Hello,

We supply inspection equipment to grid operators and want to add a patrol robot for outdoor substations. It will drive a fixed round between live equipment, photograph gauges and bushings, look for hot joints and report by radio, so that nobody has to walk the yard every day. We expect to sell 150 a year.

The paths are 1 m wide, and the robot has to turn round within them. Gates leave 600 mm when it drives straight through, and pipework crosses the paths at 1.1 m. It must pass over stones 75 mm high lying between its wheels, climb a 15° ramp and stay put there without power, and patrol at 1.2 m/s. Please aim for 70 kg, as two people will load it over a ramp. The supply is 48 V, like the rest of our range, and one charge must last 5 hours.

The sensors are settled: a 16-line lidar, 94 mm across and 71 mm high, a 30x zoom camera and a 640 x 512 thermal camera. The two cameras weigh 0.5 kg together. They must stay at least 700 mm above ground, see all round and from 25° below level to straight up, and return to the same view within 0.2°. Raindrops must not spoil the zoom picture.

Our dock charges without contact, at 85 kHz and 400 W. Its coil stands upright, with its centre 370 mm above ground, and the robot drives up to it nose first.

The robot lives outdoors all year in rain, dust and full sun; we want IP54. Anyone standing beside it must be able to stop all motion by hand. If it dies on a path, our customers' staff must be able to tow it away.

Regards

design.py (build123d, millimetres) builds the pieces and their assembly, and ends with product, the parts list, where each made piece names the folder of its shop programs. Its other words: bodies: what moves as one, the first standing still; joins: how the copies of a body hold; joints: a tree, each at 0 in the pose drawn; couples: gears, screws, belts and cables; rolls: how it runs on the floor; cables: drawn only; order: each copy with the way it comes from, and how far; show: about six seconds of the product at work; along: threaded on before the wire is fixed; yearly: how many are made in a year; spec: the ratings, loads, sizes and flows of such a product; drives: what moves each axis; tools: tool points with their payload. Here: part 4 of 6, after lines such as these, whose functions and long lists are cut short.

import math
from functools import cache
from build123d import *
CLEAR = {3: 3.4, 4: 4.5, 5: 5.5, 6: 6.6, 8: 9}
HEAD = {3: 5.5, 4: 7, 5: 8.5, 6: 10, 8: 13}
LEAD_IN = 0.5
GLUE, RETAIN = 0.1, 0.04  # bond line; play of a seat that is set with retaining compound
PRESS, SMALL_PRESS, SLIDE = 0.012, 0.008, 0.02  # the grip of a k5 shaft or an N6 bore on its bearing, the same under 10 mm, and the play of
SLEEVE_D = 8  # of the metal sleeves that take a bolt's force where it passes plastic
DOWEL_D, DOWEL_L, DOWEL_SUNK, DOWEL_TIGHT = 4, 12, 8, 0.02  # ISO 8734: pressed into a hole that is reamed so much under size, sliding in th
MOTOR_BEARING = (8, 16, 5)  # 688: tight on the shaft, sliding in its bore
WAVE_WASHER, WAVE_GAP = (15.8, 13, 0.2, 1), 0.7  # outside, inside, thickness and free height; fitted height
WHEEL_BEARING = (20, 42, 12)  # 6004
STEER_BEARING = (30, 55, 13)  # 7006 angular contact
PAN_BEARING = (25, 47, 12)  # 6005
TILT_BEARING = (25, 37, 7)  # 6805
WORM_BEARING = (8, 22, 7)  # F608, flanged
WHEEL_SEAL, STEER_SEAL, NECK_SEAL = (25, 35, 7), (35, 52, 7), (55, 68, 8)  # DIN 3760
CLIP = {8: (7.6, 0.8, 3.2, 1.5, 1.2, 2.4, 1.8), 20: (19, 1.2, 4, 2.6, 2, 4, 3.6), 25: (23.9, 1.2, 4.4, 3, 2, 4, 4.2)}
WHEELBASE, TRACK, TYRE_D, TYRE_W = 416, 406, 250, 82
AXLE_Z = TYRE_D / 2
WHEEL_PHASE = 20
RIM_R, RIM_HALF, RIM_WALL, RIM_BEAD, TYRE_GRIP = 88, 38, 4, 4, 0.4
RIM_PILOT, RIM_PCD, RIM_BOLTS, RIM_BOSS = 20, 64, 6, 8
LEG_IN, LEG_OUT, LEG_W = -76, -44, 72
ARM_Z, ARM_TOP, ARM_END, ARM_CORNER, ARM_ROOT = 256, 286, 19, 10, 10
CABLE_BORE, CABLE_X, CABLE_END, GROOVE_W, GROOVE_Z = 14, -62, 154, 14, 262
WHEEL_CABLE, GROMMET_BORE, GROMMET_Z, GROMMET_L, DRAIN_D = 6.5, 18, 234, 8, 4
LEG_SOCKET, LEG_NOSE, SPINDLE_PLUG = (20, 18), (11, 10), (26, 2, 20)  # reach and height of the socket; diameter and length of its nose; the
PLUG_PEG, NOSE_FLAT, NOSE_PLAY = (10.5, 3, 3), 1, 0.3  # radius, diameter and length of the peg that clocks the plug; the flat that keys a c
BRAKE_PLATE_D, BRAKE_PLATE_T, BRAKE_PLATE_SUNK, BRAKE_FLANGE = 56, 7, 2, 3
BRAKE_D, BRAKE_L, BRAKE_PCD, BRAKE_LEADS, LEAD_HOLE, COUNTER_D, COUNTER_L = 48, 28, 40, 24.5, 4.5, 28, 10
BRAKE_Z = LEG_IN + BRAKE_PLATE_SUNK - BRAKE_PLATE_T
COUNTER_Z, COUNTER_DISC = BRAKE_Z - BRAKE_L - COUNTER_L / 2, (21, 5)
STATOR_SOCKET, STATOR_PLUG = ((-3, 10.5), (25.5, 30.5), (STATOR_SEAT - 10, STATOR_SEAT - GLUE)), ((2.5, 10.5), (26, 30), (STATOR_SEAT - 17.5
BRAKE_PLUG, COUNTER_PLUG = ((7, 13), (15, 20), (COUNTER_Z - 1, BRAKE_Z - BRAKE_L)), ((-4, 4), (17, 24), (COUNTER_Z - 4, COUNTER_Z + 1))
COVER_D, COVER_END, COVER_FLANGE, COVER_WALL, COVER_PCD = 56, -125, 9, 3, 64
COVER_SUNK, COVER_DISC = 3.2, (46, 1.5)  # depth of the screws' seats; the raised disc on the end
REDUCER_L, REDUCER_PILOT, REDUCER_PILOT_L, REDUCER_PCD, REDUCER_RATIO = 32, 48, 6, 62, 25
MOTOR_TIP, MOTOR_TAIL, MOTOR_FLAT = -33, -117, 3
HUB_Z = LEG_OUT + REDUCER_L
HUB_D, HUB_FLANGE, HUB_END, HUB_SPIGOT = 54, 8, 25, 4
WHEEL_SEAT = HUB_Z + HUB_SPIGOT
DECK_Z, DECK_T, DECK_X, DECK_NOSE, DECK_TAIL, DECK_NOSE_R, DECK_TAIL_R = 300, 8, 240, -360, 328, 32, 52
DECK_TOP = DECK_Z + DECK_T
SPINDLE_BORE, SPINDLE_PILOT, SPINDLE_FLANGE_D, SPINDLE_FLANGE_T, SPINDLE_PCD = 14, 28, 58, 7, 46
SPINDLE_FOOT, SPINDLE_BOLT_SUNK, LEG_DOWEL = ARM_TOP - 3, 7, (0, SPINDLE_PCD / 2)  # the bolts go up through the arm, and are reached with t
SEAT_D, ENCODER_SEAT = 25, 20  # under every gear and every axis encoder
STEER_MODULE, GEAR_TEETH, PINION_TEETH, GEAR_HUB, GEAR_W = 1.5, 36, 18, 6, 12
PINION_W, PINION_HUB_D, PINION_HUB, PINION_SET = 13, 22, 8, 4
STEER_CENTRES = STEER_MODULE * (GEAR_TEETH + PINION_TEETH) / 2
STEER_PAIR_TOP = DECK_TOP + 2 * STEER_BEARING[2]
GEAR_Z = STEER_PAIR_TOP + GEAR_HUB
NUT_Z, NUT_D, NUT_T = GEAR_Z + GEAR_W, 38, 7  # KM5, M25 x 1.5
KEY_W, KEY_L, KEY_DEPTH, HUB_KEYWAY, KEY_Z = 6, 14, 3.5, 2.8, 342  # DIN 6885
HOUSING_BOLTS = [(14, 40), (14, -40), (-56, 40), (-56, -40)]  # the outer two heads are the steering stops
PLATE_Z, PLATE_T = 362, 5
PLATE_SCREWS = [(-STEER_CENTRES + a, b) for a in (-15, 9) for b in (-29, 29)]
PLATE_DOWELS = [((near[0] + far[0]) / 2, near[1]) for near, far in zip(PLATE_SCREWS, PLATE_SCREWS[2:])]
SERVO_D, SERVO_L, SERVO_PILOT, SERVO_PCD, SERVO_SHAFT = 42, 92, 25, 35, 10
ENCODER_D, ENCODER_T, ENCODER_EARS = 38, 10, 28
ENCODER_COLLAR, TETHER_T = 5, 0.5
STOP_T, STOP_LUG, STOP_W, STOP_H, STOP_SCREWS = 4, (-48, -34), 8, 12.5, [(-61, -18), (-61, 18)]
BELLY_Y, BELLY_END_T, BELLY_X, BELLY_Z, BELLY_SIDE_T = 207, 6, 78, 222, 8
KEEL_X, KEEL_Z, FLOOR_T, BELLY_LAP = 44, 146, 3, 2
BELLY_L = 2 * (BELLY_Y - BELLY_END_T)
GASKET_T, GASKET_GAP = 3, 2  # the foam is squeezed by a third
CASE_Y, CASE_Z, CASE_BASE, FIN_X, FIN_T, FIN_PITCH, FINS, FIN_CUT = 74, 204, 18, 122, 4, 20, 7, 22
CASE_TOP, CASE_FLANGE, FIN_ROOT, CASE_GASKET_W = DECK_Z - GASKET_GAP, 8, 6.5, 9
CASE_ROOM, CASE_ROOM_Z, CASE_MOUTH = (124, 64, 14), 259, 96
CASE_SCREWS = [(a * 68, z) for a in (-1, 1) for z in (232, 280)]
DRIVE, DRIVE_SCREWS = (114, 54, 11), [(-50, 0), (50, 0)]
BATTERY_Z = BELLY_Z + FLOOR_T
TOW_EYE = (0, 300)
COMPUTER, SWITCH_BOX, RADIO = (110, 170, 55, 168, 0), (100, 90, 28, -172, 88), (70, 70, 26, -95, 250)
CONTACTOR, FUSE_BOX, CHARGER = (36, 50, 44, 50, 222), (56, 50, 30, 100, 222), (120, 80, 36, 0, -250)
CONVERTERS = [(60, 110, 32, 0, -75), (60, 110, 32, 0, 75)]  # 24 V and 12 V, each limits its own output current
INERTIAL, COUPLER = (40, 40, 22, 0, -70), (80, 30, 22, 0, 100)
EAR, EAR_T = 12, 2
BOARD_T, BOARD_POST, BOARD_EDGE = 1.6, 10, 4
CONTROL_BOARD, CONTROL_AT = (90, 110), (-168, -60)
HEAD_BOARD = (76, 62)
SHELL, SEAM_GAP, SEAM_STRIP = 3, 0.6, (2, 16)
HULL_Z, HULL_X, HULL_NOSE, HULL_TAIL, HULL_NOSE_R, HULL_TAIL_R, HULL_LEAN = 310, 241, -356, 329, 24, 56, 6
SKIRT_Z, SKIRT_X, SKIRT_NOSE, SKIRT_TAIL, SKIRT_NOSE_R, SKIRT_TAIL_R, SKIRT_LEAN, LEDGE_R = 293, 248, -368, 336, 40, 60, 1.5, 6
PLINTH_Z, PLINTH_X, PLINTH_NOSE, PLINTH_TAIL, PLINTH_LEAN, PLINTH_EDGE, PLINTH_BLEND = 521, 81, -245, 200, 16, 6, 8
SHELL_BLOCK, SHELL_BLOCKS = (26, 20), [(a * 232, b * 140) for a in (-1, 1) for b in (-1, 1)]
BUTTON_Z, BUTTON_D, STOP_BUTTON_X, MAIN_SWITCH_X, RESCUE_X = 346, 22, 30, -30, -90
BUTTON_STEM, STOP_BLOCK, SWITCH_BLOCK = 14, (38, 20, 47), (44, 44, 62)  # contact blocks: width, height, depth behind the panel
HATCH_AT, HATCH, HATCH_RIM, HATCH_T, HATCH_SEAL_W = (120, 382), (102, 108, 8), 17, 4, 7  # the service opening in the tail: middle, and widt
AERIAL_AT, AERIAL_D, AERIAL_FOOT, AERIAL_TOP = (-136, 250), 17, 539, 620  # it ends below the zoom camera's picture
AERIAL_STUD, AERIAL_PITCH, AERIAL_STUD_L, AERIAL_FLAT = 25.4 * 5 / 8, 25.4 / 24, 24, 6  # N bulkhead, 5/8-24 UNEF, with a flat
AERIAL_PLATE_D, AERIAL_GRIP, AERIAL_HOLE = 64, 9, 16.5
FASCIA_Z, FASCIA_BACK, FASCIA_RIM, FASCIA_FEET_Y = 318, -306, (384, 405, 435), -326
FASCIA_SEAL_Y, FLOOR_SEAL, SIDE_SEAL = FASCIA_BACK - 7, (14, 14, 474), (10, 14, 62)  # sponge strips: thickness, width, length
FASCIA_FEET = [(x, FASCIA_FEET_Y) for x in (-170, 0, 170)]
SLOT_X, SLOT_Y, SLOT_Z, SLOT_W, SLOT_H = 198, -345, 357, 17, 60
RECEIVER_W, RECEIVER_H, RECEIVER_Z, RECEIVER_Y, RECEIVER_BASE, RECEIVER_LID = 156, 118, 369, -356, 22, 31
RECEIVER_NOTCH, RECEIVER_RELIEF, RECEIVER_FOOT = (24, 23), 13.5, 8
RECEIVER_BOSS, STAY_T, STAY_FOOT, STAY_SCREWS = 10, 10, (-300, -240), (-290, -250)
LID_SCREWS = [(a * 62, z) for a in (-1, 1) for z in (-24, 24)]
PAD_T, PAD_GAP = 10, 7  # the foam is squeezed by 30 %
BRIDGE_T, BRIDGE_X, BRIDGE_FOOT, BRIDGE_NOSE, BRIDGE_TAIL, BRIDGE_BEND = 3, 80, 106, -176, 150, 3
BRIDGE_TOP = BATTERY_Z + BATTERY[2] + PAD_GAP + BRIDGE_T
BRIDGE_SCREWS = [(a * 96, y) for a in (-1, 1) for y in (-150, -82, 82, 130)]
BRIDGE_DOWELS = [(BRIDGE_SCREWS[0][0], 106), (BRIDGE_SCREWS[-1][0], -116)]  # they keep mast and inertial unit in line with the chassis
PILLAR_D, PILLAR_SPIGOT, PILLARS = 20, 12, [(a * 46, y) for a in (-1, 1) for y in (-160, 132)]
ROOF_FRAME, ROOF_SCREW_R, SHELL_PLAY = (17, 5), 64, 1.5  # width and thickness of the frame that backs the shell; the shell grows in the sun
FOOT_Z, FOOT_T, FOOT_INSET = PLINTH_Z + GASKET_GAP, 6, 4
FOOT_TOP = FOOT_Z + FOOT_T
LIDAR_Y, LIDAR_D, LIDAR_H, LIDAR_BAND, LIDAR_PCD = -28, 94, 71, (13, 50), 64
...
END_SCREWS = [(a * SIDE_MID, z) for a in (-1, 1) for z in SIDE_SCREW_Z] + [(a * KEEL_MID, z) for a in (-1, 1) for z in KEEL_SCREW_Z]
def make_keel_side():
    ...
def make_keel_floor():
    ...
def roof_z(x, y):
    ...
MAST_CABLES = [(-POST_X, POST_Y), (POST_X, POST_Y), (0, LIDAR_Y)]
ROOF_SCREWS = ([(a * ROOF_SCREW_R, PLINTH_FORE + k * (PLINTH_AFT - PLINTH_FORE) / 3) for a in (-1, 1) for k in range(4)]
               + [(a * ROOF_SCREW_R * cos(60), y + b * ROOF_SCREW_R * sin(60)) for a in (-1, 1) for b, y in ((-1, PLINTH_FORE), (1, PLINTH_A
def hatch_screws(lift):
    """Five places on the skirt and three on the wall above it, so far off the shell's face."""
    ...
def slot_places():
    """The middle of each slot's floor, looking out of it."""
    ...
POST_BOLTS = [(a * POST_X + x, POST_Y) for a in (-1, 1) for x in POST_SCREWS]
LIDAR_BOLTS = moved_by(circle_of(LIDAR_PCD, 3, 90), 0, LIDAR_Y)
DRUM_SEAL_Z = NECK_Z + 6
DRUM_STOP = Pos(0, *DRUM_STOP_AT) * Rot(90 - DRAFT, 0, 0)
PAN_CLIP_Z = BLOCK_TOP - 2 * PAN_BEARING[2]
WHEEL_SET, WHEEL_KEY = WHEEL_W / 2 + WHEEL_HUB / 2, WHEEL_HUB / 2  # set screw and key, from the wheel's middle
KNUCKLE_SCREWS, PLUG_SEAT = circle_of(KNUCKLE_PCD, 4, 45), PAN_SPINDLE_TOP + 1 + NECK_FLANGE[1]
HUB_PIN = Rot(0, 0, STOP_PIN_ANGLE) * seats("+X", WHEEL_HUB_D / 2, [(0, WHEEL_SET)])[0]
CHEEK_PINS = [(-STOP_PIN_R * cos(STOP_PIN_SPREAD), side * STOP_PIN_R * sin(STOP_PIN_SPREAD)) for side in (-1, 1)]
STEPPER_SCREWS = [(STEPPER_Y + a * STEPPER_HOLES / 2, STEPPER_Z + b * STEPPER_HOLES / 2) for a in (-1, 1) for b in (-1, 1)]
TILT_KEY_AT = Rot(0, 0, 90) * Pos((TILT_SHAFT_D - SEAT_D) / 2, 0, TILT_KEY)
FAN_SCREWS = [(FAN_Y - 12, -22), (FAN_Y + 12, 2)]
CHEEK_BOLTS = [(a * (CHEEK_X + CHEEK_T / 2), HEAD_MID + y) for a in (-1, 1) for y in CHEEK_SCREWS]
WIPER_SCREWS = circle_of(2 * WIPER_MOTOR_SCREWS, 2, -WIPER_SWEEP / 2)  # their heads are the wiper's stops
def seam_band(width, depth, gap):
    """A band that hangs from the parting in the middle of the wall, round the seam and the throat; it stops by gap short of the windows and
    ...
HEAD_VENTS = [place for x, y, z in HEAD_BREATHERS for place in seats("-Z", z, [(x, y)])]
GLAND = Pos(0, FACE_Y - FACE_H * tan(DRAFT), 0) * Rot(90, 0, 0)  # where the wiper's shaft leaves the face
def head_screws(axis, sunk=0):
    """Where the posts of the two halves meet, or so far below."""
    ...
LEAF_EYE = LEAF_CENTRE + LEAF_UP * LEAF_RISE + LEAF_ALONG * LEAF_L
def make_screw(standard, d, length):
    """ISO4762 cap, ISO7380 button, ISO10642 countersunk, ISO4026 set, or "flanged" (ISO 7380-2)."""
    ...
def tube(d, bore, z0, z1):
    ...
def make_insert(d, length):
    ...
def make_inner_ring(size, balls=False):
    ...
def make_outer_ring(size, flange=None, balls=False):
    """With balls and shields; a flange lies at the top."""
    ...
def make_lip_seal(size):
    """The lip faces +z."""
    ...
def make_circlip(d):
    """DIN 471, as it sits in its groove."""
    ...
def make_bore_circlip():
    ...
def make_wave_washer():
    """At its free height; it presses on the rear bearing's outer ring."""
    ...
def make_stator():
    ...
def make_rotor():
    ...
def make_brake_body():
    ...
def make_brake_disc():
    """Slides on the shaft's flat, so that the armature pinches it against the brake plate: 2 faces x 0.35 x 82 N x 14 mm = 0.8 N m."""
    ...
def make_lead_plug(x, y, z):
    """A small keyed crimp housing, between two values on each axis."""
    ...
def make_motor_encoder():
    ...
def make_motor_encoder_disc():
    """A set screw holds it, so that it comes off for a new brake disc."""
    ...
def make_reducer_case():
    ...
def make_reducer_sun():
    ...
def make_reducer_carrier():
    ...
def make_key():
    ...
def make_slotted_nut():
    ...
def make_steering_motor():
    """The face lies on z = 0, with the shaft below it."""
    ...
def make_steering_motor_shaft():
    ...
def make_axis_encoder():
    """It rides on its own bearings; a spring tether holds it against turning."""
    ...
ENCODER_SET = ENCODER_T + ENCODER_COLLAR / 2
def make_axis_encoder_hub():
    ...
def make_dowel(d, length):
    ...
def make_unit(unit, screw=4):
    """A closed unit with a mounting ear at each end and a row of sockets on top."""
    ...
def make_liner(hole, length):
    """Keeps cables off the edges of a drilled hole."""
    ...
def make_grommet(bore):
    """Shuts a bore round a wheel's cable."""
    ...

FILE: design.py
def keyed_nose(d, z0, z1, play=0):
    """A connector's nose with its flat toward -x, or with play the room that takes it, which has a lead-in at its mouth."""
    r = (d + play) / 2
    with BuildPart() as nose:
        with Locations((0, 0, z0)):
            Cylinder(r, z1 - z0, align=ON)
        block((-d, NOSE_FLAT - r), (-d, d), (z0, z1), Mode.SUBTRACT)
        if play:
            with Locations((0, 0, z0)):
                Cone(r + LEAD_IN, r - NOSE_FLAT - LEAD_IN, NOSE_FLAT + 2 * LEAD_IN, align=ON)
        else:
            chamfer(nose.edges().group_by(Axis.Z)[-1], LEAD_IN)
    return nose.part


def make_leg_socket():
    """Heads the leg's harness. It stands on the floor of the arm's groove, whose walls clock it."""
    (reach, tall), (nose, long), r = LEG_SOCKET, LEG_NOSE, (GROOVE_W - GLUE) / 2
    top = GROOVE_Z + tall
    with BuildPart() as half:
        turned([(2 * r, GROOVE_Z, top)], edge=0)
        block((-reach, 0), (-r, r), (GROOVE_Z, top))
        add(keyed_nose(nose, top, top + long))
    return half.part


def make_spindle_plug():
    """Ends the wheel's cable in the spindle's foot: its flange takes the push, a peg clocks it, and it mates as the leg is bolted on."""
    (flange, t, long), (at, peg, tall) = SPINDLE_PLUG, PLUG_PEG
    with BuildPart() as half:
        turned([(flange, SPINDLE_FOOT - t, SPINDLE_FOOT), (SPINDLE_BORE - GLUE, SPINDLE_FOOT, SPINDLE_FOOT + long)])
        with Locations((at, 0, SPINDLE_FOOT)):
            Cylinder((peg - GLUE) / 2, tall, align=ON)
        add(keyed_nose(LEG_NOSE[0], SPINDLE_FOOT - t, SPINDLE_FOOT - t + LEG_NOSE[1], NOSE_PLAY), mode=Mode.SUBTRACT)
    return half.part


def make_blanking_plug():
    with BuildPart() as plug:
        turned([(SPINDLE_BORE + 1.6, -7, 0), (SPINDLE_BORE + 4, 0, 1.5)], edge=0.6)
    return plug.part


def make_v_ring():
    """Sits on the tilt shaft against the knuckle; its lip runs on the throat's wall."""
    r, wall = TILT_SHAFT_D / 2, THROAT_X - KNUCKLE_X + LIP_PRESS
    with BuildPart() as ring:
        spin([(r - 0.4, 0), (r + 4, 0), (r + 4, 3), (r + 1.8, 3.4), (r + 5.4, wall - 1.2), (r + 5, wall), (r + 3.4, wall), (r - 0.4, 4.2)])
    return ring.part


def make_wiper_grommet():
    """Its groove takes the face's wall, whose outside lies on z = 0."""
    inner = -HEAD_WALL - 0.1
    with BuildPart() as grommet:
        turned([(WIPER_HOLE + 4, inner - 1.5, inner), (WIPER_HOLE + 0.4, inner, 0.1), (WIPER_HOLE + 4, 0.1, 1.6)], [(WIPER_SHAFT - 0.2, inner - 1.5, 1.6)], 0.3)
    return grommet.part


def make_sleeve(d, length):
    return tube(SLEEVE_D, d + 0.3, 0, length)


def make_washer():
    """ISO 7089, M3."""
    return tube(7, 3.2, 0, 0.5)


def make_panel_nut(d):
    with BuildPart() as nut:
        with BuildSketch():
            RegularPolygon(d / 2 + 2.5, 6, major_radius=False)
            Circle(d / 2, mode=Mode.SUBTRACT)
        extrude(amount=-4)
    return nut.part


def make_eye_nut():
    """ISO 4032, M8."""
    with BuildPart() as nut:
        with BuildSketch():
            RegularPolygon(HEAD[8] / 2, 6, major_radius=False)
            Circle(4, mode=Mode.SUBTRACT)
        extrude(amount=6.8)
    return nut.part


def make_stop_button():
    with BuildPart() as button:
        spin([(0, -BUTTON_STEM), (BUTTON_D / 2, -BUTTON_STEM), (BUTTON_D / 2, 0), (15, 0), (15, 11), (9, 11), (9, 20), (20, 20), (20, 37, 6), (0, 39)])
    return button.part


def make_main_switch():
    with BuildPart() as switch:
        spin([(0, -BUTTON_STEM), (BUTTON_D / 2, -BUTTON_STEM), (BUTTON_D / 2, 0), (15, 0), (15, 9, 2), (0, 9)])
        block((-3, 3), (-12, 12), (9, 22))
    return switch.part


def make_rescue_socket():
    """With its cap on. 24 V from outside lifts the four brakes, so that a dead robot can be towed."""
    with BuildPart() as inlet:
        spin([(0, -BUTTON_STEM), (BUTTON_D / 2, -BUTTON_STEM), (BUTTON_D / 2, 0), (15, 0), (15, 3), (13, 3), (13, 14, 2), (0, 14)])
    return inlet.part


def make_contact_block(width, height, depth):
    """Clips onto the stem behind the panel."""
    with BuildPart() as contacts:
        block((-width / 2, width / 2), (-height / 2, height / 2), (-depth, -BUTTON_STEM))
    return contacts.part


def make_aerial():
    """Its flange lies on z = 0, with the N bulkhead below."""
    tall, foot = AERIAL_TOP - roof_z(*AERIAL_AT), AERIAL_FOOT - roof_z(*AERIAL_AT)
    with BuildPart() as aerial:
        turned([(AERIAL_STUD, -AERIAL_STUD_L, 0), (AERIAL_D + 4, 0, 1.5), (AERIAL_D - 0.5, 1.5, foot)], edge=0.3)
        block((AERIAL_FLAT, AERIAL_D), (-AERIAL_D, AERIAL_D), (-AERIAL_STUD_L, 0), Mode.SUBTRACT)
    return aerial.part


def make_aerial_radome():
    return tube(AERIAL_D, 0, AERIAL_FOOT - roof_z(*AERIAL_AT), AERIAL_TOP - roof_z(*AERIAL_AT))


def make_obstacle_sensor():
    with BuildPart() as sensor:
        with BuildSketch(Plane.XY.offset(GLUE)):
            RectangleRounded(SLOT_W - 0.4, SLOT_H - 2, 2)
        extrude(amount=7)
    return sensor.part


def make_coil():
    with BuildPart() as coil:
        with BuildSketch():
            RectangleRounded(106, 92, 12)
        extrude(amount=5)
        with BuildSketch(Plane.XY.offset(5)):
            RectangleRounded(102, 88, 30)
            RectangleRounded(42, 28, 10, mode=Mode.SUBTRACT)
        extrude(amount=4)
    return coil.part


def make_rectifier():
    with BuildPart() as module:
        with BuildSketch():
            RectangleRounded(98, 70, 8)
        extrude(amount=14)
    return module.part


def make_lidar_base():
    with BuildPart() as base:
        turned([(LIDAR_D, 0, LIDAR_BAND[0])])
        drill(seats("-Z", 0, circle_of(LIDAR_PCD, 3, 90)), 4, 9)
    return base.part


def make_lidar_window():
    return tube(LIDAR_D - 1, 0, *LIDAR_BAND)


def make_lidar_lid():
    with BuildPart() as lid:
        turned([(LIDAR_D, LIDAR_BAND[1], LIDAR_H)])
    return lid.part


def make_slip_ring():
    with BuildPart() as stator:
        with BuildSketch():
            SlotCenterToCenter(2 * SLIP_RING_EARS, 10)
        extrude(amount=2.5)
        Cylinder(SLIP_RING_D / 2, SLIP_RING_H, align=ON)
        drill(seats("+Z", SLIP_RING_H, [(0, 0)]), SLIP_ROTOR_D + 0.2, SLIP_RING_H - 3)
        drill(seats("+Z", 2.5, circle_of(2 * SLIP_RING_EARS, 2)), CLEAR[3], 2.5)
    return stator.part


def make_slip_ring_rotor():
    with BuildPart() as rotor:
        turned([(SLIP_ROTOR_D - RETAIN, 3.1, SLIP_RING_H), (SLIP_STUB[0], SLIP_RING_H, SLIP_RING_H + SLIP_STUB[1])])
    return rotor.part


def make_drive_sleeve():
    """Turns the slip ring's rotor, and gives way where rotor and spindle are out of line."""
    with BuildPart() as sleeve:
        turned([(SLIP_ROTOR_D + 0.8, 1, SLIP_ROTOR_IN - 1)], [(SLIP_STUB[0] - 0.8, 1, SLIP_ROTOR_IN - 1)], 0.8)
    return sleeve.part


def make_seal_sleeve():
    """The lip seal's track; retaining compound holds it and seals its seat."""
    bore, long = SEAL_SLEEVE
    with BuildPart() as sleeve:
        turned([(NECK_D, -long, 0)], [(bore, -long, 0)], 0.8)
    return sleeve.part


def make_neck_socket():
    """Sits in the top of the pan spindle, with its lug in the notch; the neck's key lines up the plug before the contacts meet."""
    (nose, long), (w, _, deep) = NECK_SOCKET, NECK_LUG
    with BuildPart() as half:
        turned([(SPINDLE_BORE - GLUE, -long, 0), (NECK_BORE - 1, 0, 1)])
        block((0, SEAT_D / 2 - 1), ((GLUE - w) / 2, (w - GLUE) / 2), (w / 2 - deep, 0))
        add(keyed_nose(nose, 1, 1 + long))
    return half.part


def make_neck_plug():
    """Its flange stands on a shoulder in the neck, and its lug in a keyway."""
    (nose, long), (flange, t), (w, rib, tall) = NECK_SOCKET, NECK_FLANGE, NECK_LUG
    with BuildPart() as half:
        turned([(flange - 2 * GLUE, 1, 1 + t), (NECK_BORE - GLUE, 1 + t, 1 + NECK_PLUG_L)], edge=0.3)
        block((0, NECK_BORE / 2 + rib - 2 * GLUE), ((GLUE - w) / 2, (w - GLUE) / 2), (t, 1 + t + tall))
        add(keyed_nose(nose, 1, 1 + long, NOSE_PLAY), mode=Mode.SUBTRACT)
    return half.part


def make_stepper():
    """The face lies on z = 0, with the shaft above it."""
    with BuildPart() as motor:
        Box(STEPPER_W, STEPPER_W, STEPPER_L, align=UNDER)
        chamfer(motor.edges().filter_by(Axis.Z), 4)
        Cylinder(STEPPER_PILOT / 2, 2, align=ON)
        drill(seats("+Z", 2, [(0, 0)]), 5.1, 30)
        drill(seats("+Z", 0, corners_of((STEPPER_HOLES, STEPPER_HOLES), 0)), 3, 4.5)
    return motor.part


def make_stepper_shaft():
    return tube(5, 0, -27.9, 24)


def pulley_r(count):
    return count * BELT_PITCH / math.pi / 2 - 0.25


def make_pulley(count, bore):
    """GT2, with its hub from z = 0 and the belt's track beyond it."""
    r = pulley_r(count)
    with BuildPart() as pulley:
        turned([(2 * r + 4, 0, PULLEY_L - 8.5), (2 * r, PULLEY_L - 8.5, PULLEY_L - 1.5), (2 * r + 4, PULLEY_L - 1.5, PULLEY_L)], [(bore, 0, PULLEY_L)], 0)
        drill(seats("+X", r + 2, [(0, 3.5)]), 3, r + 1)
    return pulley.part


def make_belt():
    """In the worm drive's own frame."""
    (a, b), (small, big) = (Vector(STEPPER_Y, STEPPER_Z), Vector(WORM_Y, 0)), [pulley_r(n) for n in PULLEY_TEETH]
    way = (b - a).normalized()
    lean = math.degrees(math.acos((small - big) / (b - a).length))
    normals = [way.rotate(Axis.Z, side * lean) for side in (1, -1)]
    with BuildPart() as belt:
        with BuildSketch(Plane.YZ.offset(PULLEY_X - PULLEY_L + 2)):
            for grow, mode in ((1, Mode.ADD), (0, Mode.SUBTRACT)):
                with BuildLine():
                    for centre, r, out in ((a, small, -way), (b, big, way)):
                        ThreePointArc(*[centre + n * (r + grow) for n in (normals[0], out, normals[1])])
                    for n in normals:
                        Line(a + n * (small + grow), b + n * (big + grow))
                make_face(mode=mode)
        extrude(amount=BELT_W)
    return belt.part


def camera(x, width, back, height, screws):
    with BuildPart() as body:
        block((x - width / 2, x + width / 2), (TRAY_FRONT + 8, back), (TRAY_TOP, height))
        with Locations(*seats("-Y", TRAY_FRONT + 8, [(x, 0)])):
            Cylinder(23, 12, align=ON)
        drill(seats("-Y", TRAY_FRONT - 4, [(x, 0)]), 38, 2)
        drill(seats("-Z", TRAY_TOP, screws), 3, 6)
    return body.part


def make_zoom_camera():
    return camera(-WINDOW_X, 50, ZOOM_BACK, 30, CAMERA_SCREWS[:2])


def make_thermal_camera():
    return camera(WINDOW_X, 46, THERMAL_BACK, 24, CAMERA_SCREWS[2:])


def make_seam_cord(x, y):
    """The length of the head's sealing cord that lies nearest to a point, at its free height; its top lies on z = 0."""
    with BuildPart() as cord:
        add(min(seam_band(SEAM_GROOVE[0], SEAM_CORD, 0).solids(), key=lambda length: length.distance_to((x, y, 0))))
    return cord.part


def make_pane():
    return tube(PANE_D, 0, -PANE_T, 0)


def make_pane_bed():
    with BuildPart() as bed:
        turned([(PANE_SEAT, -PANE_T - PANE_BED, 0)], [(PANE_SEAT - 10, -PANE_T - PANE_BED, -PANE_T), (PANE_D, -PANE_T, 0)], 0)
    return bed.part


def make_lamp():
    with BuildPart() as lamp:
        turned([(LAMP_BACK, -LAMP_L, -LAMP_CUP), (LAMP_D, -LAMP_CUP, GLUE), (LAMP_WELL - 2, GLUE, 2), (LAMP_D, 2, 3)])
        drill(seats("+Z", 3, [(0, 0)]), LAMP_D - 3, 1)
    return lamp.part


def make_microphone():
    return tube(MIC_D, 0, 0, 4.5)


def make_desiccant():
    with BuildPart() as pack:
        Box(*DESICCANT[:3], align=ON)
        fillet(pack.edges(), 2)
    return pack.part


def make_blower():
    with BuildPart() as blower:
        Box(30, 30, 10, align=ON)
        drill(seats("+Z", 10, [(0, 0)]), 18, 7)
        block((-15, 0), (-6, 6), (2, 8), Mode.SUBTRACT)
        drill(seats("+Z", 10, [(-12, -12), (12, 12)]), 3.2, 10)
    return blower.part


def make_wiper_motor():
    """The face lies on z = 0, with the shaft above it."""
    with BuildPart() as motor:
        turned([(WIPER_MOTOR_D - 0.6, -WIPER_MOTOR_L, -21), (WIPER_MOTOR_D, -21, 0), (7, 0, 2.5)], edge=0)
        drill(seats("+Z", 2.5, [(0, 0)]), WIPER_SHAFT + 0.1, 12)
        drill(seats("+Z", 0, WIPER_SCREWS), 3, 4)
    return motor.part


def make_wiper_shaft():
    tip = WIPER_TAB + TRAY_T - FACE_Y + WIPER_GAP + WIPER_T
    with BuildPart() as shaft:
        turned([(WIPER_SHAFT, -9.4, tip)], edge=0.3)
        for ends in ((WIPER_STOP_Z, WIPER_STOP_Z + WIPER_STOP_T), (tip - WIPER_T, tip)):
            block((-2, 2), (-WIPER_SHAFT, -WIPER_FLAT), ends, Mode.SUBTRACT)
    return shaft.part


def make_wiper_blade():
    y, w, pin = WIPER_KNEE[1], BLADE_W / 2, LEAF_EYE.Y
    with BuildPart() as blade:
        block(WIPER_BLADE, (y - w, y + w), BLADE_SPINE)
        fillet(blade.edges().filter_by(Axis.Z), 3)
        extrude(outline([(BLADE_X - 8, BLADE_SPINE[1]), (BLADE_X + 8, BLADE_SPINE[1]), (BLADE_X + 2, pin + 2.5, 2), (BLADE_X - 2, pin + 2.5, 2)], Plane.XZ.offset(-y)), w, both=True)
        block(WIPER_BLADE, (y - LEAF_W / 2 - 0.1, y + LEAF_W / 2 + 0.1), (BLADE_SPINE[1], CHANNEL_DEPTH), Mode.SUBTRACT)
        drill(seats("-Y", y - w, [(BLADE_X, pin)]), BLADE_PIN, BLADE_W)
    return blade.part


def make_wiper_lip():
    y, root, tip = WIPER_KNEE[1], BLADE_SPINE[0], -WIPER_GAP - BLADE_PRESS
    with BuildPart() as lip:
        extrude(outline([(y - 2, root), (y + 2, root), (y + 0.6, tip), (y - 0.6, tip)], Plane.YZ.offset(WIPER_BLADE[0])), WIPER_BLADE[1] - WIPER_BLADE[0], dir=(1, 0, 0))
    return lip.part


# ======================================================================== Where each copy stands
LEGS = [Pos(a * TRACK / 2, b * WHEELBASE / 2, 0) * Rot(0, 0, 90 - 90 * a) for a, b in CORNERS]
AXLES = [leg * Location(Plane((0, 0, AXLE_Z), (0, 1, 0), (1, 0, 0))) for leg in LEGS]
WHEELS = [axle * Rot(0, 0, WHEEL_PHASE) for axle in AXLES]
SERVOS = [leg * Pos(-STEER_CENTRES, 0, PLATE_Z + PLATE_T) for leg in LEGS]
PINIONS = [leg * Pos(-STEER_CENTRES, 0, GEAR_Z - 0.5) * Rot(0, 0, 180 / PINION_TEETH) for leg in LEGS]
HOME, FLIP, FORWARD = Location(), Rot(180, 0, 0), Rot(90, 0, 0)
ACROSS = Location(Plane((0, 0, 0), (0, 1, 0), (1, 0, 0)))  # z along +x, y up
ENDS = [Rot(0, 0, a) * Pos(0, -BELLY_L / 2, 0) * FORWARD for a in (0, 180)]
CASES = [Rot(0, 0, a) * Pos(BELLY_X, 0, 0) * ACROSS for a in (180, 0)]
DRIVES = [case * Pos(0, CASE_ROOM_Z, CASE_ROOM[2]) * Rot(0, 180, 0) for case in CASES]
RECEIVER = Pos(0, RECEIVER_Y, RECEIVER_Z) * FORWARD
BUTTONS = [Pos(x, SKIRT_TAIL - (BUTTON_Z - SKIRT_Z) * tan(SKIRT_LEAN), BUTTON_Z) * Rot(SKIRT_LEAN - 90, 0, 0) for x in (STOP_BUTTON_X, MAIN_SWITCH_X, RESCUE_X)]
AERIAL = Pos(*AERIAL_AT, roof_z(*AERIAL_AT) + 0.2)
LIDAR, PAN, HEAD_AT = Pos(0, LIDAR_Y, FOOT_TOP), Pos(0, PAN_Y, 0), Pos(0, PAN_Y, TILT_Z)
TILT = HEAD_AT * Pos(0, HEAD_MID, 0)
TILT_SHAFT = TILT * Location(Plane((0, 0, 0), (0, 0, -1), (1, 0, 0)))
GEARS = [PAN * Pos(0, 0, PAN_WHEEL_Z), TILT * Location(Plane((TILT_WHEEL_X, 0, 0), (0, 0, -1), (-1, 0, 0)))]  # pan, tilt
WORMS = [gear * Pos(0, WORM_Y, 0) * ACROSS for gear in GEARS]
STEPPERS = [gear * Pos(BRACKET_WALL - BRACKET_X, STEPPER_Y, STEPPER_Z) * ACROSS * FLIP for gear in GEARS]
WORM_PULLEYS = [worm * Pos(0, 0, PULLEY_X) * FLIP for worm in WORMS]
MOTOR_PULLEYS = [motor * Pos(0, 0, BRACKET_WALL - BRACKET_X - PULLEY_X) for motor in STEPPERS]
CHEEKS = [TILT * Pos(x, 0, 0) * ACROSS for x in (CHEEK_X, -CHEEK_X - CHEEK_T)]
ENCODERS = [leg * Pos(0, 0, PLATE_Z + PLATE_T) * Rot(0, 0, 90) for leg in LEGS] + [PAN * Pos(0, 0, BLOCK_CEILING) * FLIP, CHEEKS[1] * FLIP]
BOARDS = [(Pos(*CONTROL_AT, DECK_TOP), CONTROL_BOARD), (Pos(0, PAN_BOARD_Y, MAST_TOP), HEAD_BOARD), (HEAD_AT * Pos(*HEAD_BOARD_AT, TRAY_TOP), HEAD_BOARD)]
WINDOWS = [HEAD_AT * Pos(a * WINDOW_X, FACE_Y, 0) * FORWARD for a in (-1, 1)]
WIPER_MOTOR, WIPER = (HEAD_AT * Pos(0, y, 0) * FORWARD for y in (WIPER_TAB + TRAY_T, FACE_Y - WIPER_GAP))
SIDE_SEALS = [Pos(a * (HULL_X - SHELL / cos(HULL_LEAN)), FASCIA_SEAL_Y, HULL_Z) * Rot(0, -a * (90 + HULL_LEAN), 0) * Pos(a * (FASCIA_RIM[0] - HULL_Z - SIDE_SEAL[2] / 2), 0, 0) for a in (-1, 1)]
KEEL_TOP = KEEL_Z + FLOOR_T
CORDS = [HEAD_AT * Pos(0, 0, -SEAM_GROOVE[1]) * turn for turn in (Pos(0, 0, SEAM_CORD), Rot(0, 180, 0))]  # left, and turned over for the right


def on(frames, *places):
    return [frame * place for frame in frames for place in places]


def up(*heights):
    return [Pos(0, 0, z) for z in heights]


def stands(unit, z):
    return [Pos(*unit[3:], z)]


MOTOR_BEARINGS = on(AXLES, *up(BRAKE_Z + BRAKE_PLATE_T - MOTOR_BEARING[2], LEG_OUT - REDUCER_PILOT_L))
WHEEL_BEARINGS = on(AXLES, *up(WHEEL_SEAT, WHEEL_SEAT + WHEEL_BEARING[2]))
STEER_BEARINGS = on(LEGS, *up(DECK_TOP, DECK_TOP + STEER_BEARING[2]))
PAN_BEARINGS = on([PAN], *up(PAN_CLIP_Z, PAN_CLIP_Z + PAN_BEARING[2]))
TILT_BEARINGS = [CHEEKS[0], CHEEKS[1] * Pos(0, 0, CHEEK_T - TILT_BEARING[2])]
WORM_BEARINGS = on(WORMS, *[turn * Pos(0, 0, WORM_SEAT - WORM_BEARING[2]) for turn in (HOME, FLIP)])

AT = {
    # Wheels
    "Tyre": WHEELS,
    "Rim": WHEELS,
    "Rim sleeve": on(WHEELS, *seats("+Z", RIM_HALF - RIM_WALL, WHEEL_BOLTS)),
    "Rim bolt": on(WHEELS, *seats("+Z", RIM_HALF, WHEEL_BOLTS)),
    "Cap": WHEELS,
    "Tab": on(WHEELS, *[Rot(0, 0, 120 * k) for k in range(3)]),
    "Rim insert": on(WHEELS, *seats("+Z", RIM_HALF + RIM_BOSS, CAP_SCREWS)),
    "Cap screw": on(WHEELS, *seats("+Z", RIM_HALF + RIM_BOSS + 2, CAP_SCREWS)),
    "Wheel shaft": WHEELS,
    # Wheel drives
    "Leg": LEGS,
    "Wheel stator": AXLES,
    "Stator socket": AXLES,
    "Stator plug": AXLES,
    "Wheel rotor": AXLES,
    "Motor shaft": AXLES,
    "Motor bearing inner ring": MOTOR_BEARINGS,
    "Motor bearing outer ring": MOTOR_BEARINGS,
    "Wave washer": on(AXLES, *up(BRAKE_Z + BRAKE_PLATE_T - MOTOR_BEARING[2] - WAVE_GAP)),
    "Brake plate": AXLES,
    "Lead bush": on(AXLES, Pos(0, BRAKE_LEADS, BRAKE_Z + BRAKE_PLATE_T)),
    "Brake": AXLES,
    "Brake disc": AXLES,
    "Brake plug": AXLES,
    "Brake screw": on(AXLES, *seats("-Z", BRAKE_Z - BRAKE_L, circle_of(BRAKE_PCD, 3, 270))),
    "Motor encoder": AXLES,
    "Encoder plug": AXLES,
    "Motor encoder disc": AXLES,
    "Disc set screw": on(AXLES, *seats("+X", MOTOR_FLAT - RETAIN / 2 + 6, [(0, COUNTER_Z)])),
    "Brake cover": AXLES,
    "Cover screw": on(AXLES, *seats("-Z", LEG_IN - COVER_FLANGE + COVER_SUNK, circle_of(COVER_PCD, 3, 270))),
    "Reducer case": AXLES,
    "Reducer sun": AXLES,
    "Reducer carrier": WHEELS,
    "Wheel housing": AXLES,
    "Reducer screw": on(AXLES, *seats("+Z", HUB_Z + HUB_FLANGE, circle_of(REDUCER_PCD, 4, 45))),
    "Wheel bearing inner ring": WHEEL_BEARINGS,
    "Wheel bearing outer ring": WHEEL_BEARINGS,
    "Wheel seal": on(AXLES, Pos(0, 0, HUB_END) * FLIP),
    "Wheel circlip": on(WHEELS, *up(WHEEL_SEAT - CLIP[20][1])),
    # Steering
    "Steering spindle": LEGS,
    "Spindle grommet": on(LEGS, *up(SPINDLE_FOOT + SPINDLE_PLUG[2] + 1)),
    "Spindle bush": on(LEGS, *up(PLATE_Z + PLATE_T + ENCODER_T + ENCODER_COLLAR)),
    "Leg grommet": on(LEGS, Pos(CABLE_X, 0, GROMMET_Z)),
    "Leg socket": LEGS,
    "Spindle plug": LEGS,
    "Leg dowel": on(LEGS, *seats("+Z", ARM_TOP - DOWEL_SUNK, [LEG_DOWEL])),
    "Spindle bolt": on(LEGS, *seats("-Z", ARM_Z + SPINDLE_BOLT_SUNK, spindle_bolts())),
    "Steering stop": LEGS,
    "Stop screw": on(LEGS, *seats("+Z", ARM_TOP + STOP_T, STOP_SCREWS)),
    "Steering housing": LEGS,
    "Housing bolt": on(LEGS, *seats("-Z", DECK_Z, HOUSING_BOLTS)),
    "Steering bearing inner ring": STEER_BEARINGS,
    "Steering bearing outer ring": STEER_BEARINGS,
    "Steering seal": on(LEGS, *up(DECK_Z + LEAD_IN)),
    "Steering circlip": on(LEGS, *up(STEER_PAIR_TOP)),
    "Key": on(LEGS, *up(KEY_Z)),
    "Steering gear": on(LEGS, *up(GEAR_Z)),
    "Slotted nut": on(LEGS, *up(NUT_Z)),
    "Plate dowel": on(LEGS, *seats("+Z", PLATE_Z - DOWEL_SUNK, PLATE_DOWELS)),
    "Motor plate": LEGS,
    "Motor plate screw": on(LEGS, *seats("+Z", PLATE_Z + PLATE_T, PLATE_SCREWS)),
    "Steering motor": SERVOS,
    "Steering motor shaft": on(SERVOS, Rot(0, 0, 180 / PINION_TEETH)),
    "Steering motor screw": on(SERVOS, *seats("-Z", -PLATE_T, circle_of(SERVO_PCD, 4, 45))),
    "Steering pinion": PINIONS,
    "Pinion set screw": on(PINIONS, *seats("-X", 1 - SERVO_SHAFT / 2 - 6, [(0, PINION_W + PINION_HUB / 2)])),
    "Axis encoder": ENCODERS,
    "Axis encoder hub": ENCODERS,
    "Encoder screw": on(ENCODERS, *seats("+Z", TETHER_T, circle_of(2 * ENCODER_EARS, 2))),
    "Encoder set screw": on(ENCODERS, *seats("-Y", (SLIDE - ENCODER_SEAT) / 2 - 4, [(0, ENCODER_SET)])),
    # Belly box and deck
    "Keel floor": up(KEEL_Z),
    "Keel side": [Pos(x, 0, 0) * ACROSS for x in (-KEEL_X, KEEL_X - BELLY_SIDE_T)],
    "Keel screw": seats("-Z", KEEL_Z, KEEL_BOLTS),
    "Converter 24 V": stands(CONVERTERS[0], KEEL_TOP),
    "Converter 12 V": stands(CONVERTERS[1], KEEL_TOP),
    "Converter screw": seats("+Z", KEEL_TOP + EAR_T, [p for unit in CONVERTERS for p in ears(unit)]),
    "Battery floor": up(BELLY_Z),
    "Floor screw": seats("+Z", BATTERY_Z, KEEL_BOLTS),
    "Belly end": ENDS,
    "End screw": on(ENDS, *seats("+Z", BELLY_END_T, END_SCREWS)),
    "Belly side": [Rot(0, 0, a) * Pos(BELLY_X - BELLY_SIDE_T, 0, 0) * ACROSS for a in (180, 0)],
    "Drive case": CASES,
    "Case gasket": [Rot(0, 0, a) * Pos(BELLY_X, 0, CASE_TOP) for a in (180, 0)],
    "Case breather": on(CASES, *seats("-Y", CASE_Z, [(0, CASE_ROOM[2] / 2)])),
    "Case screw": on(CASES, *seats("+Z", CASE_BASE, CASE_SCREWS)),
    "Servo drive": DRIVES,
    "Drive screw": on(DRIVES, *seats("+Z", 3, DRIVE_SCREWS)),
    "Deck": [HOME],
    "Deck screw": seats("+Z", DECK_TOP, SIDE_BOLTS),
    "Deck seal": [HOME],
    "Tow eye": [Pos(*TOW_EYE, DECK_Z) * Rot(180, 0, 90)],
    "Tow eye nut": seats("+Z", DECK_TOP, [TOW_EYE]),
    # Supply and control
    "Battery": up(BATTERY_Z),
    "Battery pad": up(BRIDGE_TOP - BRIDGE_T - PAD_T),
    "Mast bridge": [HOME],
    "Bridge dowel": seats("+Z", DECK_TOP - DOWEL_SUNK, BRIDGE_DOWELS),
    "Bridge screw": seats("+Z", DECK_TOP + BRIDGE_T, BRIDGE_SCREWS),
    "Pillar": seats("+Z", BRIDGE_TOP, PILLARS),
    "Pillar screw": seats("-Z", BRIDGE_TOP - BRIDGE_T, PILLARS),
    "Inertial unit": stands(INERTIAL, BRIDGE_TOP),
    "Inertial unit screw": seats("+Z", BRIDGE_TOP + EAR_T, ears(INERTIAL)),
    "Mast coupler": stands(COUPLER, BRIDGE_TOP),
    "Coupler screw": seats("+Z", BRIDGE_TOP + EAR_T, ears(COUPLER)),
    "Computer": stands(COMPUTER, DECK_TOP),
    "Network switch": stands(SWITCH_BOX, DECK_TOP),

    "Radio": stands(RADIO, DECK_TOP),
    "Contactor": stands(CONTACTOR, DECK_TOP),
    "Fuse box": stands(FUSE_BOX, DECK_TOP),
    "Charge controller": stands(CHARGER, DECK_TOP),
    "Unit screw": seats("+Z", DECK_TOP + EAR_T, [p for unit in DECK_UNITS for p in ears(unit)]),
    "Standoff": [at * Pos(*p, 0) for at, size in BOARDS for p in corners_of(size)],
    "Control board": on([BOARDS[0][0]], *up(BOARD_POST)),
    "Axis board": on([at for at, _ in BOARDS[1:]], *up(BOARD_POST)),
    "Board screw": [at * Pos(*p, BOARD_POST + BOARD_T) for at, size in BOARDS for p in corners_of(size)],
    # Shells
    "Lower shell": [HOME],
    "Shell block": [Pos(x, y, DECK_TOP) * Rot(0, 0, 180 * (x < 0)) for x, y in SHELL_BLOCKS],
    "Block insert": seats("-Z", DECK_TOP, SHELL_BLOCKS),
    "Block screw": seats("-Z", DECK_Z, SHELL_BLOCKS),
    "Stop button": [BUTTONS[0], DRUM_STOP],
    "Stop contacts": [BUTTONS[0], DRUM_STOP],
    "Main switch": BUTTONS[1:2],
    "Main switch contacts": BUTTONS[1:2],
    "Rescue socket": BUTTONS[2:],
    "Button nut": on([*BUTTONS, DRUM_STOP], *up(-SHELL)),
    "Seam strip": [HOME],
    "Hatch frame": [HOME],
    "Hatch insert": hatch_screws(-SHELL - 2 * GLUE),
    "Hatch": [HOME],
    "Hatch seal": [HOME],
    "Hatch screw": hatch_screws(GASKET_GAP + HATCH_T),
    "Side seal": SIDE_SEALS,
    "Floor seal": [Pos(0, FASCIA_SEAL_Y, DECK_TOP)],
    "Fascia": [HOME],
    "Fascia stay": [Pos(x - STAY_T / 2, 0, 0) * ACROSS for x, _ in UPPER_BOLTS],
    "Stay screw": seats("-Z", DECK_Z, STAY_BOLTS),
    "Fascia spacer": seats("+Z", DECK_TOP, FASCIA_FEET),
    "Fascia nut": seats("+Z", FASCIA_Z + SHELL, FASCIA_FEET),
    "Fascia screw": seats("-Z", DECK_Z, FASCIA_FEET),
    "Obstacle sensor": slot_places(),
    "Receiver insert": on([RECEIVER], *seats("+Z", 0, LOWER_BOLTS)),
    "Receiver sleeve": on([RECEIVER], *seats("-Z", 0, UPPER_BOLTS)),
    "Receiver base": [RECEIVER],
    "Receiver bolt": on([RECEIVER], *seats("+Z", RECEIVER_FOOT, LOWER_BOLTS)),
    "Stay bolt": on([RECEIVER], *seats("+Z", RECEIVER_FOOT, UPPER_BOLTS)),
    "Rectifier": on([RECEIVER], *up(5 + GLUE)),
    "Coil": on([RECEIVER], *up(RECEIVER_BASE + RECEIVER_LID - 12 - GLUE)),
    "Receiver lid": on([RECEIVER], *up(RECEIVER_BASE)),
    "Lid insert": on([RECEIVER], *seats("-Z", RECEIVER_BASE, LID_SCREWS)),
    "Lid screw": on([RECEIVER], *seats("-Z", 8, LID_SCREWS)),
    "Top shell": [HOME],
    "Aerial plate": [HOME],
    "Aerial foot": [AERIAL],
    "Aerial radome": [AERIAL],
    "Aerial nut": on([AERIAL], *up(-AERIAL_GRIP - 0.2)),
    # Mast
    "Mast foot": up(FOOT_Z),
    "Foot gasket": up(FOOT_Z - GASKET_T),
    "Roof frame": up(PLINTH_Z - SHELL - ROOF_FRAME[1]),
    "Roof sleeve": seats("+Z", PLINTH_Z - SHELL, ROOF_SCREWS),
    "Roof screw": seats("-Z", PLINTH_Z - SHELL - ROOF_FRAME[1], ROOF_SCREWS),
    "Foot screw": seats("+Z", FOOT_TOP, PILLARS),
    "Foot bush": seats("-Z", FOOT_Z, MAST_CABLES),
    "Lidar base": [LIDAR],
    "Lidar window": [LIDAR],
    "Lidar lid": [LIDAR],
    "Lidar screw": seats("-Z", FOOT_Z, LIDAR_BOLTS),
    "Mast post": [Pos(a * POST_X, POST_Y, FOOT_TOP) for a in (-1, 1)],
    "Post foot screw": seats("-Z", FOOT_Z, POST_BOLTS),
    "Mast top": up(MAST_Z),
    "Post top screw": seats("+Z", MAST_TOP - MAST_SUNK, POST_BOLTS),
    "Drum": [HOME],
    "Drum insert": seats("-Z", MAST_TOP + DRUM_STUD, DRUM_SCREWS),
    "Drum standoff": seats("-Z", MAST_TOP + DRUM_STUD, DRUM_SCREWS),
    "Drum screw": seats("-Z", MAST_Z + MAST_SUNK, DRUM_SCREWS),
    "Neck seal": on([PAN], Pos(0, 0, DRUM_SEAL_Z + NECK_SEAL[2]) * FLIP),
    # Pan axis
    "Slip ring": on([PAN], *up(MAST_TOP)),
    "Slip ring rotor": on([PAN], *up(MAST_TOP)),
    "Slip ring screw": on([PAN], *seats("+Z", MAST_TOP + 2.5, circle_of(2 * SLIP_RING_EARS, 2))),
    "Drive sleeve": on([PAN], *up(PAN_SPINDLE_Z)),
    "Pan block": [PAN],
    "Block dowel": on([PAN], *seats("+Z", MAST_TOP - DOWEL_SUNK, BLOCK_DOWELS)),
    "Pan block screw": on([PAN], *seats("-Z", MAST_Z + MAST_SUNK, BLOCK_SCREWS)),
    "Pan bearing inner ring": PAN_BEARINGS,
    "Pan bearing outer ring": PAN_BEARINGS,
    "Keeper screw": on([PAN], *seats("+Z", BLOCK_TOP, KEEPERS)),
    "Pan spindle": [PAN],
    "Pan circlip": on([PAN], *up(PAN_CLIP_Z - CLIP[25][1])),
    "Neck": [PAN],
    "Slinger": [PAN],
    "Neck sleeve": on([PAN], *up(SLINGER_Z)),
    "Neck key": on([PAN], *up(NECK_KEY_Z)),
    "Neck socket": on([PAN], *up(PAN_SPINDLE_TOP)),
    "Neck plug": on([PAN], *up(PAN_SPINDLE_TOP)),
    "Neck screw": on([PAN], *seats("+Y", NECK_D / 2 - NECK_PIN_SUNK, [(0, NECK_PIN_Z)])),
    # Worm drives of pan and tilt
    "Worm wheel": GEARS,
    "Wheel key": on(GEARS, *up(WHEEL_KEY)),
    "Wheel set screw": on(GEARS, *seats("+Y", SHAFT_FLAT + 8, [(0, WHEEL_SET)])),
    "Worm bracket": GEARS,
    "Pan bracket screw": on(GEARS[:1], *seats("-Z", BRACKET_FOOT - MAST_T + MAST_SUNK, BRACKET_FOOT_SCREWS)),
    "Tilt bracket screw": on(GEARS[1:], *seats("+Z", BRACKET_TOP + CHEEK_T - CHEEK_SUNK, BRACKET_TOP_SCREWS)),
    "Worm": WORMS,
    "Worm shaft": WORMS,
    "Worm pin": on(WORMS, *seats("+Y", -WORM_PIN[1] / 2, [(0, WORM_PIN_Z)])),
    "Worm bearing inner ring": WORM_BEARINGS,
    "Worm bearing outer ring": WORM_BEARINGS,
    "Worm circlip": on(WORMS, *[turn * Pos(0, 0, WORM_SEAT) for turn in (HOME, FLIP)]),
    "Stepper": STEPPERS,
    "Stepper shaft": STEPPERS,
    "Stepper screw": on(GEARS, *seats("-X", -BRACKET_X, STEPPER_SCREWS)),
    "Motor pulley": MOTOR_PULLEYS,
    "Worm pulley": WORM_PULLEYS,
    "Pulley set screw": on(MOTOR_PULLEYS, *seats("+X", 2.5 + 5, [(0, 3.5)])) + on(WORM_PULLEYS, *seats("+X", 4 + 5, [(0, 3.5)])),
    "Belt": GEARS,
    # Head
    "Knuckle": [HEAD_AT],
    "Knuckle screw": on([HEAD_AT], *seats("+Z", KNUCKLE_R - KNUCKLE_SUNK, KNUCKLE_SCREWS)),
    "Knuckle plug": on([HEAD_AT], *seats("+Y", KNUCKLE_BACK, [(0, 0)])),
    "Tilt shaft": [TILT_SHAFT],
    "Tilt key": [TILT_SHAFT * TILT_KEY_AT],
    "Tilt shaft screw": on([TILT], *seats("-Z", 1 - KNUCKLE_R, [(0, 0)])),
    "Shaft bush": on([TILT], *seats("+Y", TILT_SHAFT_D / 2, [(0, 0)])),
    "Tilt seal": on([TILT], *seats("+X", KNUCKLE_X, [(0, 0)]), *seats("-X", -KNUCKLE_X, [(0, 0)])),
    "Tilt bearing inner ring": TILT_BEARINGS,
    "Tilt bearing outer ring": TILT_BEARINGS,
    "Drive cheek": CHEEKS[:1],
    "Tilt stop pin": [GEARS[1] * HUB_PIN * Pos(0, 0, -7)] + on(CHEEKS[:1], *seats("+Z", 0, CHEEK_PINS)),
    "Encoder cheek": CHEEKS[1:],
    "Blower": on(CHEEKS[1:], Pos(FAN_Y, -10, 0) * Rot(0, 180, 90)),
    "Blower screw": on(CHEEKS[1:], *seats("-Z", -10, FAN_SCREWS)),
    "Camera tray": [HEAD_AT],
    "Cheek screw": on([HEAD_AT], *seats("-Z", TRAY_TOP - TRAY_T, CHEEK_BOLTS)),
    "Zoom camera": [HEAD_AT],
    "Thermal camera": [HEAD_AT],
    "Camera screw": on([HEAD_AT], *seats("-Z", TRAY_TOP - TRAY_T, CAMERA_SCREWS)),
    "Desiccant": on([HEAD_AT], *stands(DESICCANT, TRAY_TOP)),
    "Wiper motor": [WIPER_MOTOR],
    "Wiper shaft": [WIPER_MOTOR],
    "Wiper motor washer": on([WIPER_MOTOR], *seats("+Z", TRAY_T, WIPER_SCREWS)),
    "Wiper grommet": [HEAD_AT * GLAND],
    "Wiper motor screw": on([WIPER_MOTOR], *seats("+Z", TRAY_T + 0.5, WIPER_SCREWS)),
    "Wiper stop": on([WIPER_MOTOR], *up(WIPER_STOP_Z)),
    "Wiper stop screw": on([WIPER_MOTOR], *seats("-Y", -WIPER_FLAT - 8, [(0, WIPER_STOP_Z + WIPER_STOP_T / 2)])),
    "Head bottom": [HEAD_AT],
    "Tray insert": on([HEAD_AT], *seats("+Z", TRAY_TOP - TRAY_T, TRAY_SCREWS)),
    "Tray screw": on([HEAD_AT], *seats("+Z", TRAY_TOP, TRAY_SCREWS)),
    "Microphone": on([HEAD_AT], Pos(*MIC_AT, MIC_Z + GLUE)),
    "Head breather": on([HEAD_AT], *HEAD_VENTS),
    "Bezel": WINDOWS,
    "Pane bed": WINDOWS,
    "Glass window": WINDOWS[:1],
    "Germanium window": WINDOWS[1:],
    "Window seal": WINDOWS,
    "Side cord": CORDS,
    "Face cord": CORDS,
    "Throat cord": CORDS[:1],
    "Head top": [HEAD_AT],
    "Lamp": on([HEAD_AT], Pos(0, LAMP_Y, LAMP_Z) * FORWARD),
    "Head insert": on([HEAD_AT], *head_screws("-Z")),
    "Head screw": on([HEAD_AT], *head_screws("-Z", HEAD_SCREW_GRIP)),
    "Face ring": [HEAD_AT * GLAND],
    "Wiper arm": [WIPER],
    "Arm set screw": on([WIPER], *seats("-Y", -WIPER_FLAT - 8, [(0, WIPER_T / 2)])),
    "Wiper leaf": [WIPER],
    "Wiper blade": [WIPER],
    "Wiper lip": [WIPER],
    "Blade pin": on([WIPER], *seats("+Y", WIPER_KNEE[1] - WIPER_HEAD[1] / 2, [(BLADE_X, LEAF_EYE.Y)])),
    "Blade screw": on([WIPER], *seats("-Z", -LEAF_T, LEAF_SCREWS)),
}


def copies(shape, name):
    return [place * shape for place in AT[name]]


if __name__ == "__main__":
    assembly = Compound(children=[
        *copies(make_tyre(), "Tyre"),  # Tyre
        *copies(make_rim(), "Rim"),  # Rim
        *copies(make_sleeve(5, RIM_WALL), "Rim sleeve"),  # Rim sleeve
        *copies(make_screw("flanged", 5, 10), "Rim bolt"),  # Rim bolt
        *copies(make_cap(), "Cap"),  # Cap
        *copies(make_tab(), "Tab"),  # Tab
        *copies(make_insert(3, 6), "Rim insert"),  # Rim insert
        *copies(make_screw("ISO4762", 3, 8), "Cap screw"),  # Cap screw
        *copies(make_wheel_shaft(), "Wheel shaft"),  # Wheel shaft
        *copies(make_leg(), "Leg"),  # Leg
        *copies(make_stator(), "Wheel stator"),  # Wheel stator
        *copies(make_lead_plug(*STATOR_SOCKET), "Stator socket"),  # Stator socket
        *copies(make_lead_plug(*STATOR_PLUG), "Stator plug"),  # Stator plug
        *copies(make_rotor(), "Wheel rotor"),  # Wheel rotor
        *copies(make_motor_shaft(), "Motor shaft"),  # Motor shaft
        *copies(make_inner_ring(MOTOR_BEARING, balls=True), "Motor bearing inner ring"),  # Motor bearing inner ring
        *copies(make_outer_ring(MOTOR_BEARING, balls=True), "Motor bearing outer ring"),  # Motor bearing outer ring
        *copies(make_wave_washer(), "Wave washer"),  # Wave washer
        *copies(make_brake_plate(), "Brake plate"),  # Brake plate
        *copies(make_liner(LEAD_HOLE, BRAKE_PLATE_T), "Lead bush"),  # Lead bush
        *copies(make_brake_body(), "Brake"),  # Brake
        *copies(make_brake_disc(), "Brake disc"),  # Brake disc
        *copies(make_lead_plug(*BRAKE_PLUG), "Brake plug"),  # Brake plug
        *copies(make_screw("ISO4762", 3, 35), "Brake screw"),  # Brake screw
        *copies(make_motor_encoder(), "Motor encoder"),  # Motor encoder
        *copies(make_lead_plug(*COUNTER_PLUG), "Encoder plug"),  # Encoder plug
        *copies(make_motor_encoder_disc(), "Motor encoder disc"),  # Motor encoder disc
        *copies(make_screw("ISO4026", 3, 6), "Disc set screw"),  # Disc set screw
        *copies(make_brake_cover(), "Brake cover"),  # Brake cover
        *copies(make_screw("ISO4762", 3, 12), "Cover screw"),  # Cover screw
        *copies(make_reducer_case(), "Reducer case"),  # Reducer case
        *copies(make_reducer_sun(), "Reducer sun"),  # Reducer sun
        *copies(make_reducer_carrier(), "Reducer carrier"),  # Reducer carrier
        *copies(make_wheel_housing(), "Wheel housing"),  # Wheel housing
        *copies(make_screw("ISO4762", 4, 50), "Reducer screw"),  # Reducer screw
        *copies(make_inner_ring(WHEEL_BEARING), "Wheel bearing inner ring"),  # Wheel bearing inner ring
        *copies(make_outer_ring(WHEEL_BEARING), "Wheel bearing outer ring"),  # Wheel bearing outer ring
        *copies(make_lip_seal(WHEEL_SEAL), "Wheel seal"),  # Wheel seal
        *copies(make_circlip(20), "Wheel circlip"),  # Wheel circlip
        *copies(make_steering_spindle(), "Steering spindle"),  # Steering spindle
        *copies(make_grommet(SPINDLE_BORE), "Spindle grommet"),  # Spindle grommet
        *copies(make_liner(SPINDLE_BORE, 8), "Spindle bush"),  # Spindle bush
        *copies(make_grommet(GROMMET_BORE), "Leg grommet"),  # Leg grommet
        *copies(make_leg_socket(), "Leg socket"),  # Leg socket
        *copies(make_spindle_plug(), "Spindle plug"),  # Spindle plug
        *copies(make_dowel(DOWEL_D, DOWEL_L), "Leg dowel"),  # Leg dowel
        *copies(make_screw("ISO4762", 5, 30), "Spindle bolt"),  # Spindle bolt
        *copies(make_steering_stop(), "Steering stop"),  # Steering stop
        *copies(make_screw("ISO7380", 4, 10), "Stop screw"),  # Stop screw
        *copies(make_steering_housing(), "Steering housing"),  # Steering housing
        *copies(make_screw("ISO4762", 6, 20), "Housing bolt"),  # Housing bolt
        *copies(make_inner_ring(STEER_BEARING), "Steering bearing inner ring"),  # Steering bearing inner ring
        *copies(make_outer_ring(STEER_BEARING), "Steering bearing outer ring"),  # Steering bearing outer ring
        *copies(make_lip_seal(STEER_SEAL), "Steering seal"),  # Steering seal
        *copies(make_bore_circlip(), "Steering circlip"),  # Steering circlip
        *copies(make_key(), "Key"),  # Key
        *copies(make_steering_gear(), "Steering gear"),  # Steering gear
        *copies(make_slotted_nut(), "Slotted nut"),  # Slotted nut
        *copies(make_dowel(DOWEL_D, DOWEL_L), "Plate dowel"),  # Plate dowel
        *copies(make_motor_plate(), "Motor plate"),  # Motor plate
        *copies(make_screw("ISO4762", 4, 12), "Motor plate screw"),  # Motor plate screw
        *copies(make_steering_motor(), "Steering motor"),  # Steering motor
        *copies(make_steering_motor_shaft(), "Steering motor shaft"),  # Steering motor shaft
        *copies(make_screw("ISO4762", 4, 12), "Steering motor screw"),  # Steering motor screw
        *copies(make_steering_pinion(), "Steering pinion"),  # Steering pinion
        *copies(make_screw("ISO4026", 4, 6), "Pinion set screw"),  # Pinion set screw
        *copies(make_axis_encoder(), "Axis encoder"),  # Axis encoder
        *copies(make_axis_encoder_hub(), "Axis encoder hub"),  # Axis encoder hub
        *copies(make_screw("ISO4762", 3, 6), "Encoder screw"),  # Encoder screw
        *copies(make_screw("ISO4026", 3, 4), "Encoder set screw"),  # Encoder set screw
        *copies(make_keel_floor(), "Keel floor"),  # Keel floor
        *copies(make_keel_side(), "Keel side"),  # Keel side
        *copies(make_screw("ISO7380", 4, 12), "Keel screw"),  # Keel screw
        *copies(make_unit(CONVERTERS[0], 3), "Converter 24 V"),  # Converter 24 V
